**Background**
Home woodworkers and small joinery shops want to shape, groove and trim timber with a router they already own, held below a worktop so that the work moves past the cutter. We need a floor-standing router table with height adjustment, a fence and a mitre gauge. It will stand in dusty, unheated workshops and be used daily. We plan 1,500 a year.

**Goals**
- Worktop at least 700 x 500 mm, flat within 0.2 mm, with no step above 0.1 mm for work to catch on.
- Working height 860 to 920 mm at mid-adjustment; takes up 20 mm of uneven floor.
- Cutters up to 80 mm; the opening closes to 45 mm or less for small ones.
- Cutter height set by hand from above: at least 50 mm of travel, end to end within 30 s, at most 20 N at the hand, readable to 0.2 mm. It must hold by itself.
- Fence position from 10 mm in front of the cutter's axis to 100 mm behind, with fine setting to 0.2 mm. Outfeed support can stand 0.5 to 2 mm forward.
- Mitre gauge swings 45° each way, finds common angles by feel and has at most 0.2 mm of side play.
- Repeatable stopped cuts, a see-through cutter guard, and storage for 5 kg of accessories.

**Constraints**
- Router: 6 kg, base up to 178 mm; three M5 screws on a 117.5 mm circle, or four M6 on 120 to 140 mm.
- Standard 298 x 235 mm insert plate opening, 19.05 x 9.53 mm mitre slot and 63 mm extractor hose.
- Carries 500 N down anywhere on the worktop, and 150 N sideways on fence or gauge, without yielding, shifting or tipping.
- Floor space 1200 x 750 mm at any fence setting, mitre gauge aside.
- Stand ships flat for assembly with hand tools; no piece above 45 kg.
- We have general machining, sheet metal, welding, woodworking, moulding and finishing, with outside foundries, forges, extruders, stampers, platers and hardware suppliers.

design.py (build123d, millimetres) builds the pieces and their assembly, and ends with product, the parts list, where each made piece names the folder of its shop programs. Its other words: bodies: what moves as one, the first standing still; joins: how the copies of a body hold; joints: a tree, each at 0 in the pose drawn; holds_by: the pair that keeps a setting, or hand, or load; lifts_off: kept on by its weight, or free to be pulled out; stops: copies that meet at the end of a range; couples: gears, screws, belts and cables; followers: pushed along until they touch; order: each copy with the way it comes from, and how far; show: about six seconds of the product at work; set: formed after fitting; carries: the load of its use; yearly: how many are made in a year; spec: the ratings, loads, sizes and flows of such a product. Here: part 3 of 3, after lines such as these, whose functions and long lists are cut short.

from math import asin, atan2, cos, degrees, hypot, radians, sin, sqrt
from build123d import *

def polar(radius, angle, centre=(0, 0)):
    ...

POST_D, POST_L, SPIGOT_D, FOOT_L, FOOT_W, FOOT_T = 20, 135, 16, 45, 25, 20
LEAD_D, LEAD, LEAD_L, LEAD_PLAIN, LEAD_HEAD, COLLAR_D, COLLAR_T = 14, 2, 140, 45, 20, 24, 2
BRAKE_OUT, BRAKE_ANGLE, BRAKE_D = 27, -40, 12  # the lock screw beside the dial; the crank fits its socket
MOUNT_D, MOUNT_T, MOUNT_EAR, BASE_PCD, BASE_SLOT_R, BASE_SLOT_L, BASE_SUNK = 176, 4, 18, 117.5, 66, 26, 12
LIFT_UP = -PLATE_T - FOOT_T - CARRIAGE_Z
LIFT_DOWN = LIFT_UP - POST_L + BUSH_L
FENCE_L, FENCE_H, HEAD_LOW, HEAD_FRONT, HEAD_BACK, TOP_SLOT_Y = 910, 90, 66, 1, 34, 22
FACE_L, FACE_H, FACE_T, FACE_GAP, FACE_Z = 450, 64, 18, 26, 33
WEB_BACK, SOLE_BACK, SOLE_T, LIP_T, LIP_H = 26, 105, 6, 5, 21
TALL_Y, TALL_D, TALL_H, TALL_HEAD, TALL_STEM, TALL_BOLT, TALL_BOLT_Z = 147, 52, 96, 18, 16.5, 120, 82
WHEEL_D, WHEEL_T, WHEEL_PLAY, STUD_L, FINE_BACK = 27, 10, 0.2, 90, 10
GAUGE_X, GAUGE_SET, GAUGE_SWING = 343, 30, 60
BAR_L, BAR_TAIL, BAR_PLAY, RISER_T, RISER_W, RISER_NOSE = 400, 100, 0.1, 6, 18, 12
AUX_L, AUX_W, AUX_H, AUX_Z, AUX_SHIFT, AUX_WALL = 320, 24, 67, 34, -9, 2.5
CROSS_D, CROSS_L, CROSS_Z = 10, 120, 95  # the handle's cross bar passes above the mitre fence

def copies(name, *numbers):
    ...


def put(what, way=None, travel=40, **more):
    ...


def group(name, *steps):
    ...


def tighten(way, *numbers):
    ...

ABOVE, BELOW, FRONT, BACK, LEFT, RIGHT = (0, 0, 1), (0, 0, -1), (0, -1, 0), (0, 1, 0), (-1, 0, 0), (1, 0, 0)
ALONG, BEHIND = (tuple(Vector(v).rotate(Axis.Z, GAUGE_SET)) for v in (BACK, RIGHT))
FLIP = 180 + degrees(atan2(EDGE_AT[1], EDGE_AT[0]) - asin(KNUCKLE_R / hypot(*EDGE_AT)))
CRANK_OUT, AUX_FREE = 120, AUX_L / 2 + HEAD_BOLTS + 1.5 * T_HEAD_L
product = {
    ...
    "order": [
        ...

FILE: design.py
        *[put(f"@leveller {n}", path=[[0, 0, -90], [0, -450, 0]]) for n in range(1, 11)],
        put("Side rail-1", LEFT), put("Side rail-2", RIGHT), put(copies("Side rail screw", 1, 2, 3, 4), LEFT), put(copies("Side rail screw", 5, 6, 7, 8), RIGHT),
        put(copies("Rail scale", 2), ABOVE), put(copies("Scale screw", 2), BELOW),
        group("lead screw", put("Lead screw-1"), put("Dial O-ring-1", ABOVE), put("Shim pack-1", BELOW, LEAD_L), put(["Inner ring-1", "Outer ring-1"], BELOW, LEAD_L), put("Shim pack-2", BELOW, LEAD_L), put("E-clip-1", LEFT)),

        group("drive", put("Drive foot-1"), put("Post-1", BELOW), put("@lead screw", ABOVE, LEAD_L), put("Lock pin-1", (*polar(1, BRAKE_ANGLE), 0)), put("Lock screw-1", ABOVE)),
        group("post", put("Post foot-1"), put("Post-2", BELOW)),
        group("carriage", put("Carriage-1"), put([*copies("Bush", 2), "Lift nut-1"], BELOW)),
        group("lift", put("Lift plate-1"), put(copies("Ring magnet", 4), ABOVE), put("@drive", BELOW), put("@post", BELOW), put(copies("Post screw", 5), ABOVE), put("Dial-1", ABOVE),
              put("@carriage", BELOW, POST_L), put(copies("Stop washer", 2), BELOW), put(copies("Stop screw", 2), BELOW)),
        put("@lift", ABOVE, 190), put(copies("Hold-down screw", 4), ABOVE), put("Insert ring-1", ABOVE),
        # The owner screws the router under its plate on the bench, and slides both onto the lowered carriage
        group("router plate", put("Router plate-1"), put(copies("Pillar screw", 4), ABOVE), put(copies("Pillar", 4), BELOW)),
        put("@router plate", path=[[0, 0, 0.5], [0, 155, 0], [0, 0, -150]]), put(copies("Router plate screw", 4), BELOW),
        *[group(f"knob {n}", put(f"Knob nut-{n}"), put(f"Clamp knob-{n}", ABOVE)) for n in range(1, 12)],
        *[group(f"tall knob {n}", put(f"Tall knob bolt-{n}"), put(f"Tall knob-{n}", ABOVE, TALL_BOLT)) for n in (1, 2)],
        group("outfeed face", put("Fence face-1"), *[put(f"T-bolt-{n}", LEFT, FACE_L) for n in (1, 2, 3)]),
        group("infeed face", put("Fence face-2"), *[put(f"T-bolt-{n}", RIGHT, FACE_L) for n in (4, 5, 6)]),
        *[group(f"adjuster {n}", put(f"Adjuster block-{n}"), put(f"Thumbwheel-{n}", ABOVE)) for n in (1, 2)],

        group("fence", put("Fence-1"), put("Fence scale-1", ABOVE), put(copies("Adjuster screw", 2), BACK), put(copies("Adjuster nut", 1, 2), BACK, STUD_L), put(copies("Adjuster nut", 3, 4), FRONT, 20),
              put("Dust port-1", path=[[0, HEAD_BACK - WEB_BACK + 0.1, 0.8], [0, 0, FENCE_H]]), put(copies("Port washer", 2), BACK), put(copies("Port screw", 2), BACK),
              put(copies("Spacer bar", 2), ABOVE), put("Spacer screw-1", ABOVE), put(copies("Strap screw", 2), BELOW, 60), put(copies("Strap pillar", 2), ABOVE, 50),
              put("@outfeed face", FRONT), put("@infeed face", FRONT), *tighten(BACK, 1, 2, 3, 4, 5, 6),
              put("T-bolt-7", LEFT, FENCE_L / 2), put("T-bolt-8", RIGHT, FENCE_L / 2), put(copies("Guard spacer", 2), FRONT), put("Guard-1", FRONT), *tighten(FRONT, 7, 8),
              put("T-bolt-9", LEFT, 160), put("Stop block-1", ABOVE), *tighten(ABOVE, 9), put("Seat washer-1", RIGHT), put("Stop arm-1", FRONT), put("Stop pivot-1", RIGHT, 50),
              put("@adjuster 1", BACK, 60), put("@adjuster 2", BACK, 60), put(copies("End nut", 2), BACK), put(copies("Fence strap", 2), ABOVE), *tighten(ABOVE, 10, 11),
              put(copies("Tall knob washer", 2), ABOVE), put("@tall knob 1", ABOVE), put("@tall knob 2", ABOVE), put(copies("Sliding nut", 2), BELOW)),
        put("@fence", BACK, 360),
        group("index", put("Index block-1"), put(["Detent body-1", "Detent ball-1"], LEFT)),
        group("handle", put("Handle bolt-1"), put("Mitre handle-1", ABOVE), put("Cross bar-1", LEFT, CROSS_L), put("Handle cap-1", ABOVE)),
        group("mitre gauge", put("Mitre bar-1"), put("Slot washer-1", BELOW), put("Slot washer screw-1", BELOW),
              put("Mitre riser-1", ABOVE), put("Mitre head-1", ABOVE), put("Pivot washer-1", ABOVE), put("Mitre pivot-1", ABOVE), put("@index", RIGHT), put("Pointer-1", ABOVE),
              put("Pointer screw-1", ABOVE), put(copies("Mitre T-bolt", 2), [-v for v in BEHIND]), put("Mitre fence-1", ALONG, AUX_L), put(copies("Mitre washer", 2), BEHIND), put(copies("Knurled nut", 2), BEHIND),
              put("Handle washer-1", ABOVE), put("@handle", ABOVE)),
        put("@mitre gauge", RIGHT, BAR_L),
        put("Storage bracket-1", FRONT), put("Back plate-1", BACK), put(copies("Bracket screw", 4), FRONT, 60), put(copies("Bracket nut", 4), BACK),
        group("crank", put("Crank shaft-1"), put("Crank-1", ABOVE), put("Crank cap-1", ABOVE)), put("@crank", ABOVE),
    ],
    "show": [
        {"move": {"lock": 90}, "seconds": 0.3},
        {"move": {"crank": 1800}, "seconds": 1.7, "steady": True},
        {"move": {"lock": 0, "crank out": CRANK_OUT, "fence": 90, "flip": FLIP}, "seconds": 1.2},
        {"move": {"left wheel": 4 * 360, "right wheel": 4 * 360}, "seconds": 0.6},
        {"move": {"guard": -30, "infeed face": -20, "outfeed face": -20, "mitre angle": -GAUGE_SET, "mitre fence": -45}, "seconds": 0.9},
        {"move": {"mitre": -640}, "seconds": 1.5},
    ],
    "carries": [{"on": ["Table-1"], "newtons": 500}, {"on": ["Router plate-1"], "newtons": 60}],
    "spec": {"work": [{"drive": "crank", "by": "hand", "out": "lift", "travel": LIFT_UP - LIFT_DOWN, "newtons": 60}],
             "mates": [["Router plate-1", f"PCD {BASE_PCD}"]]},
}
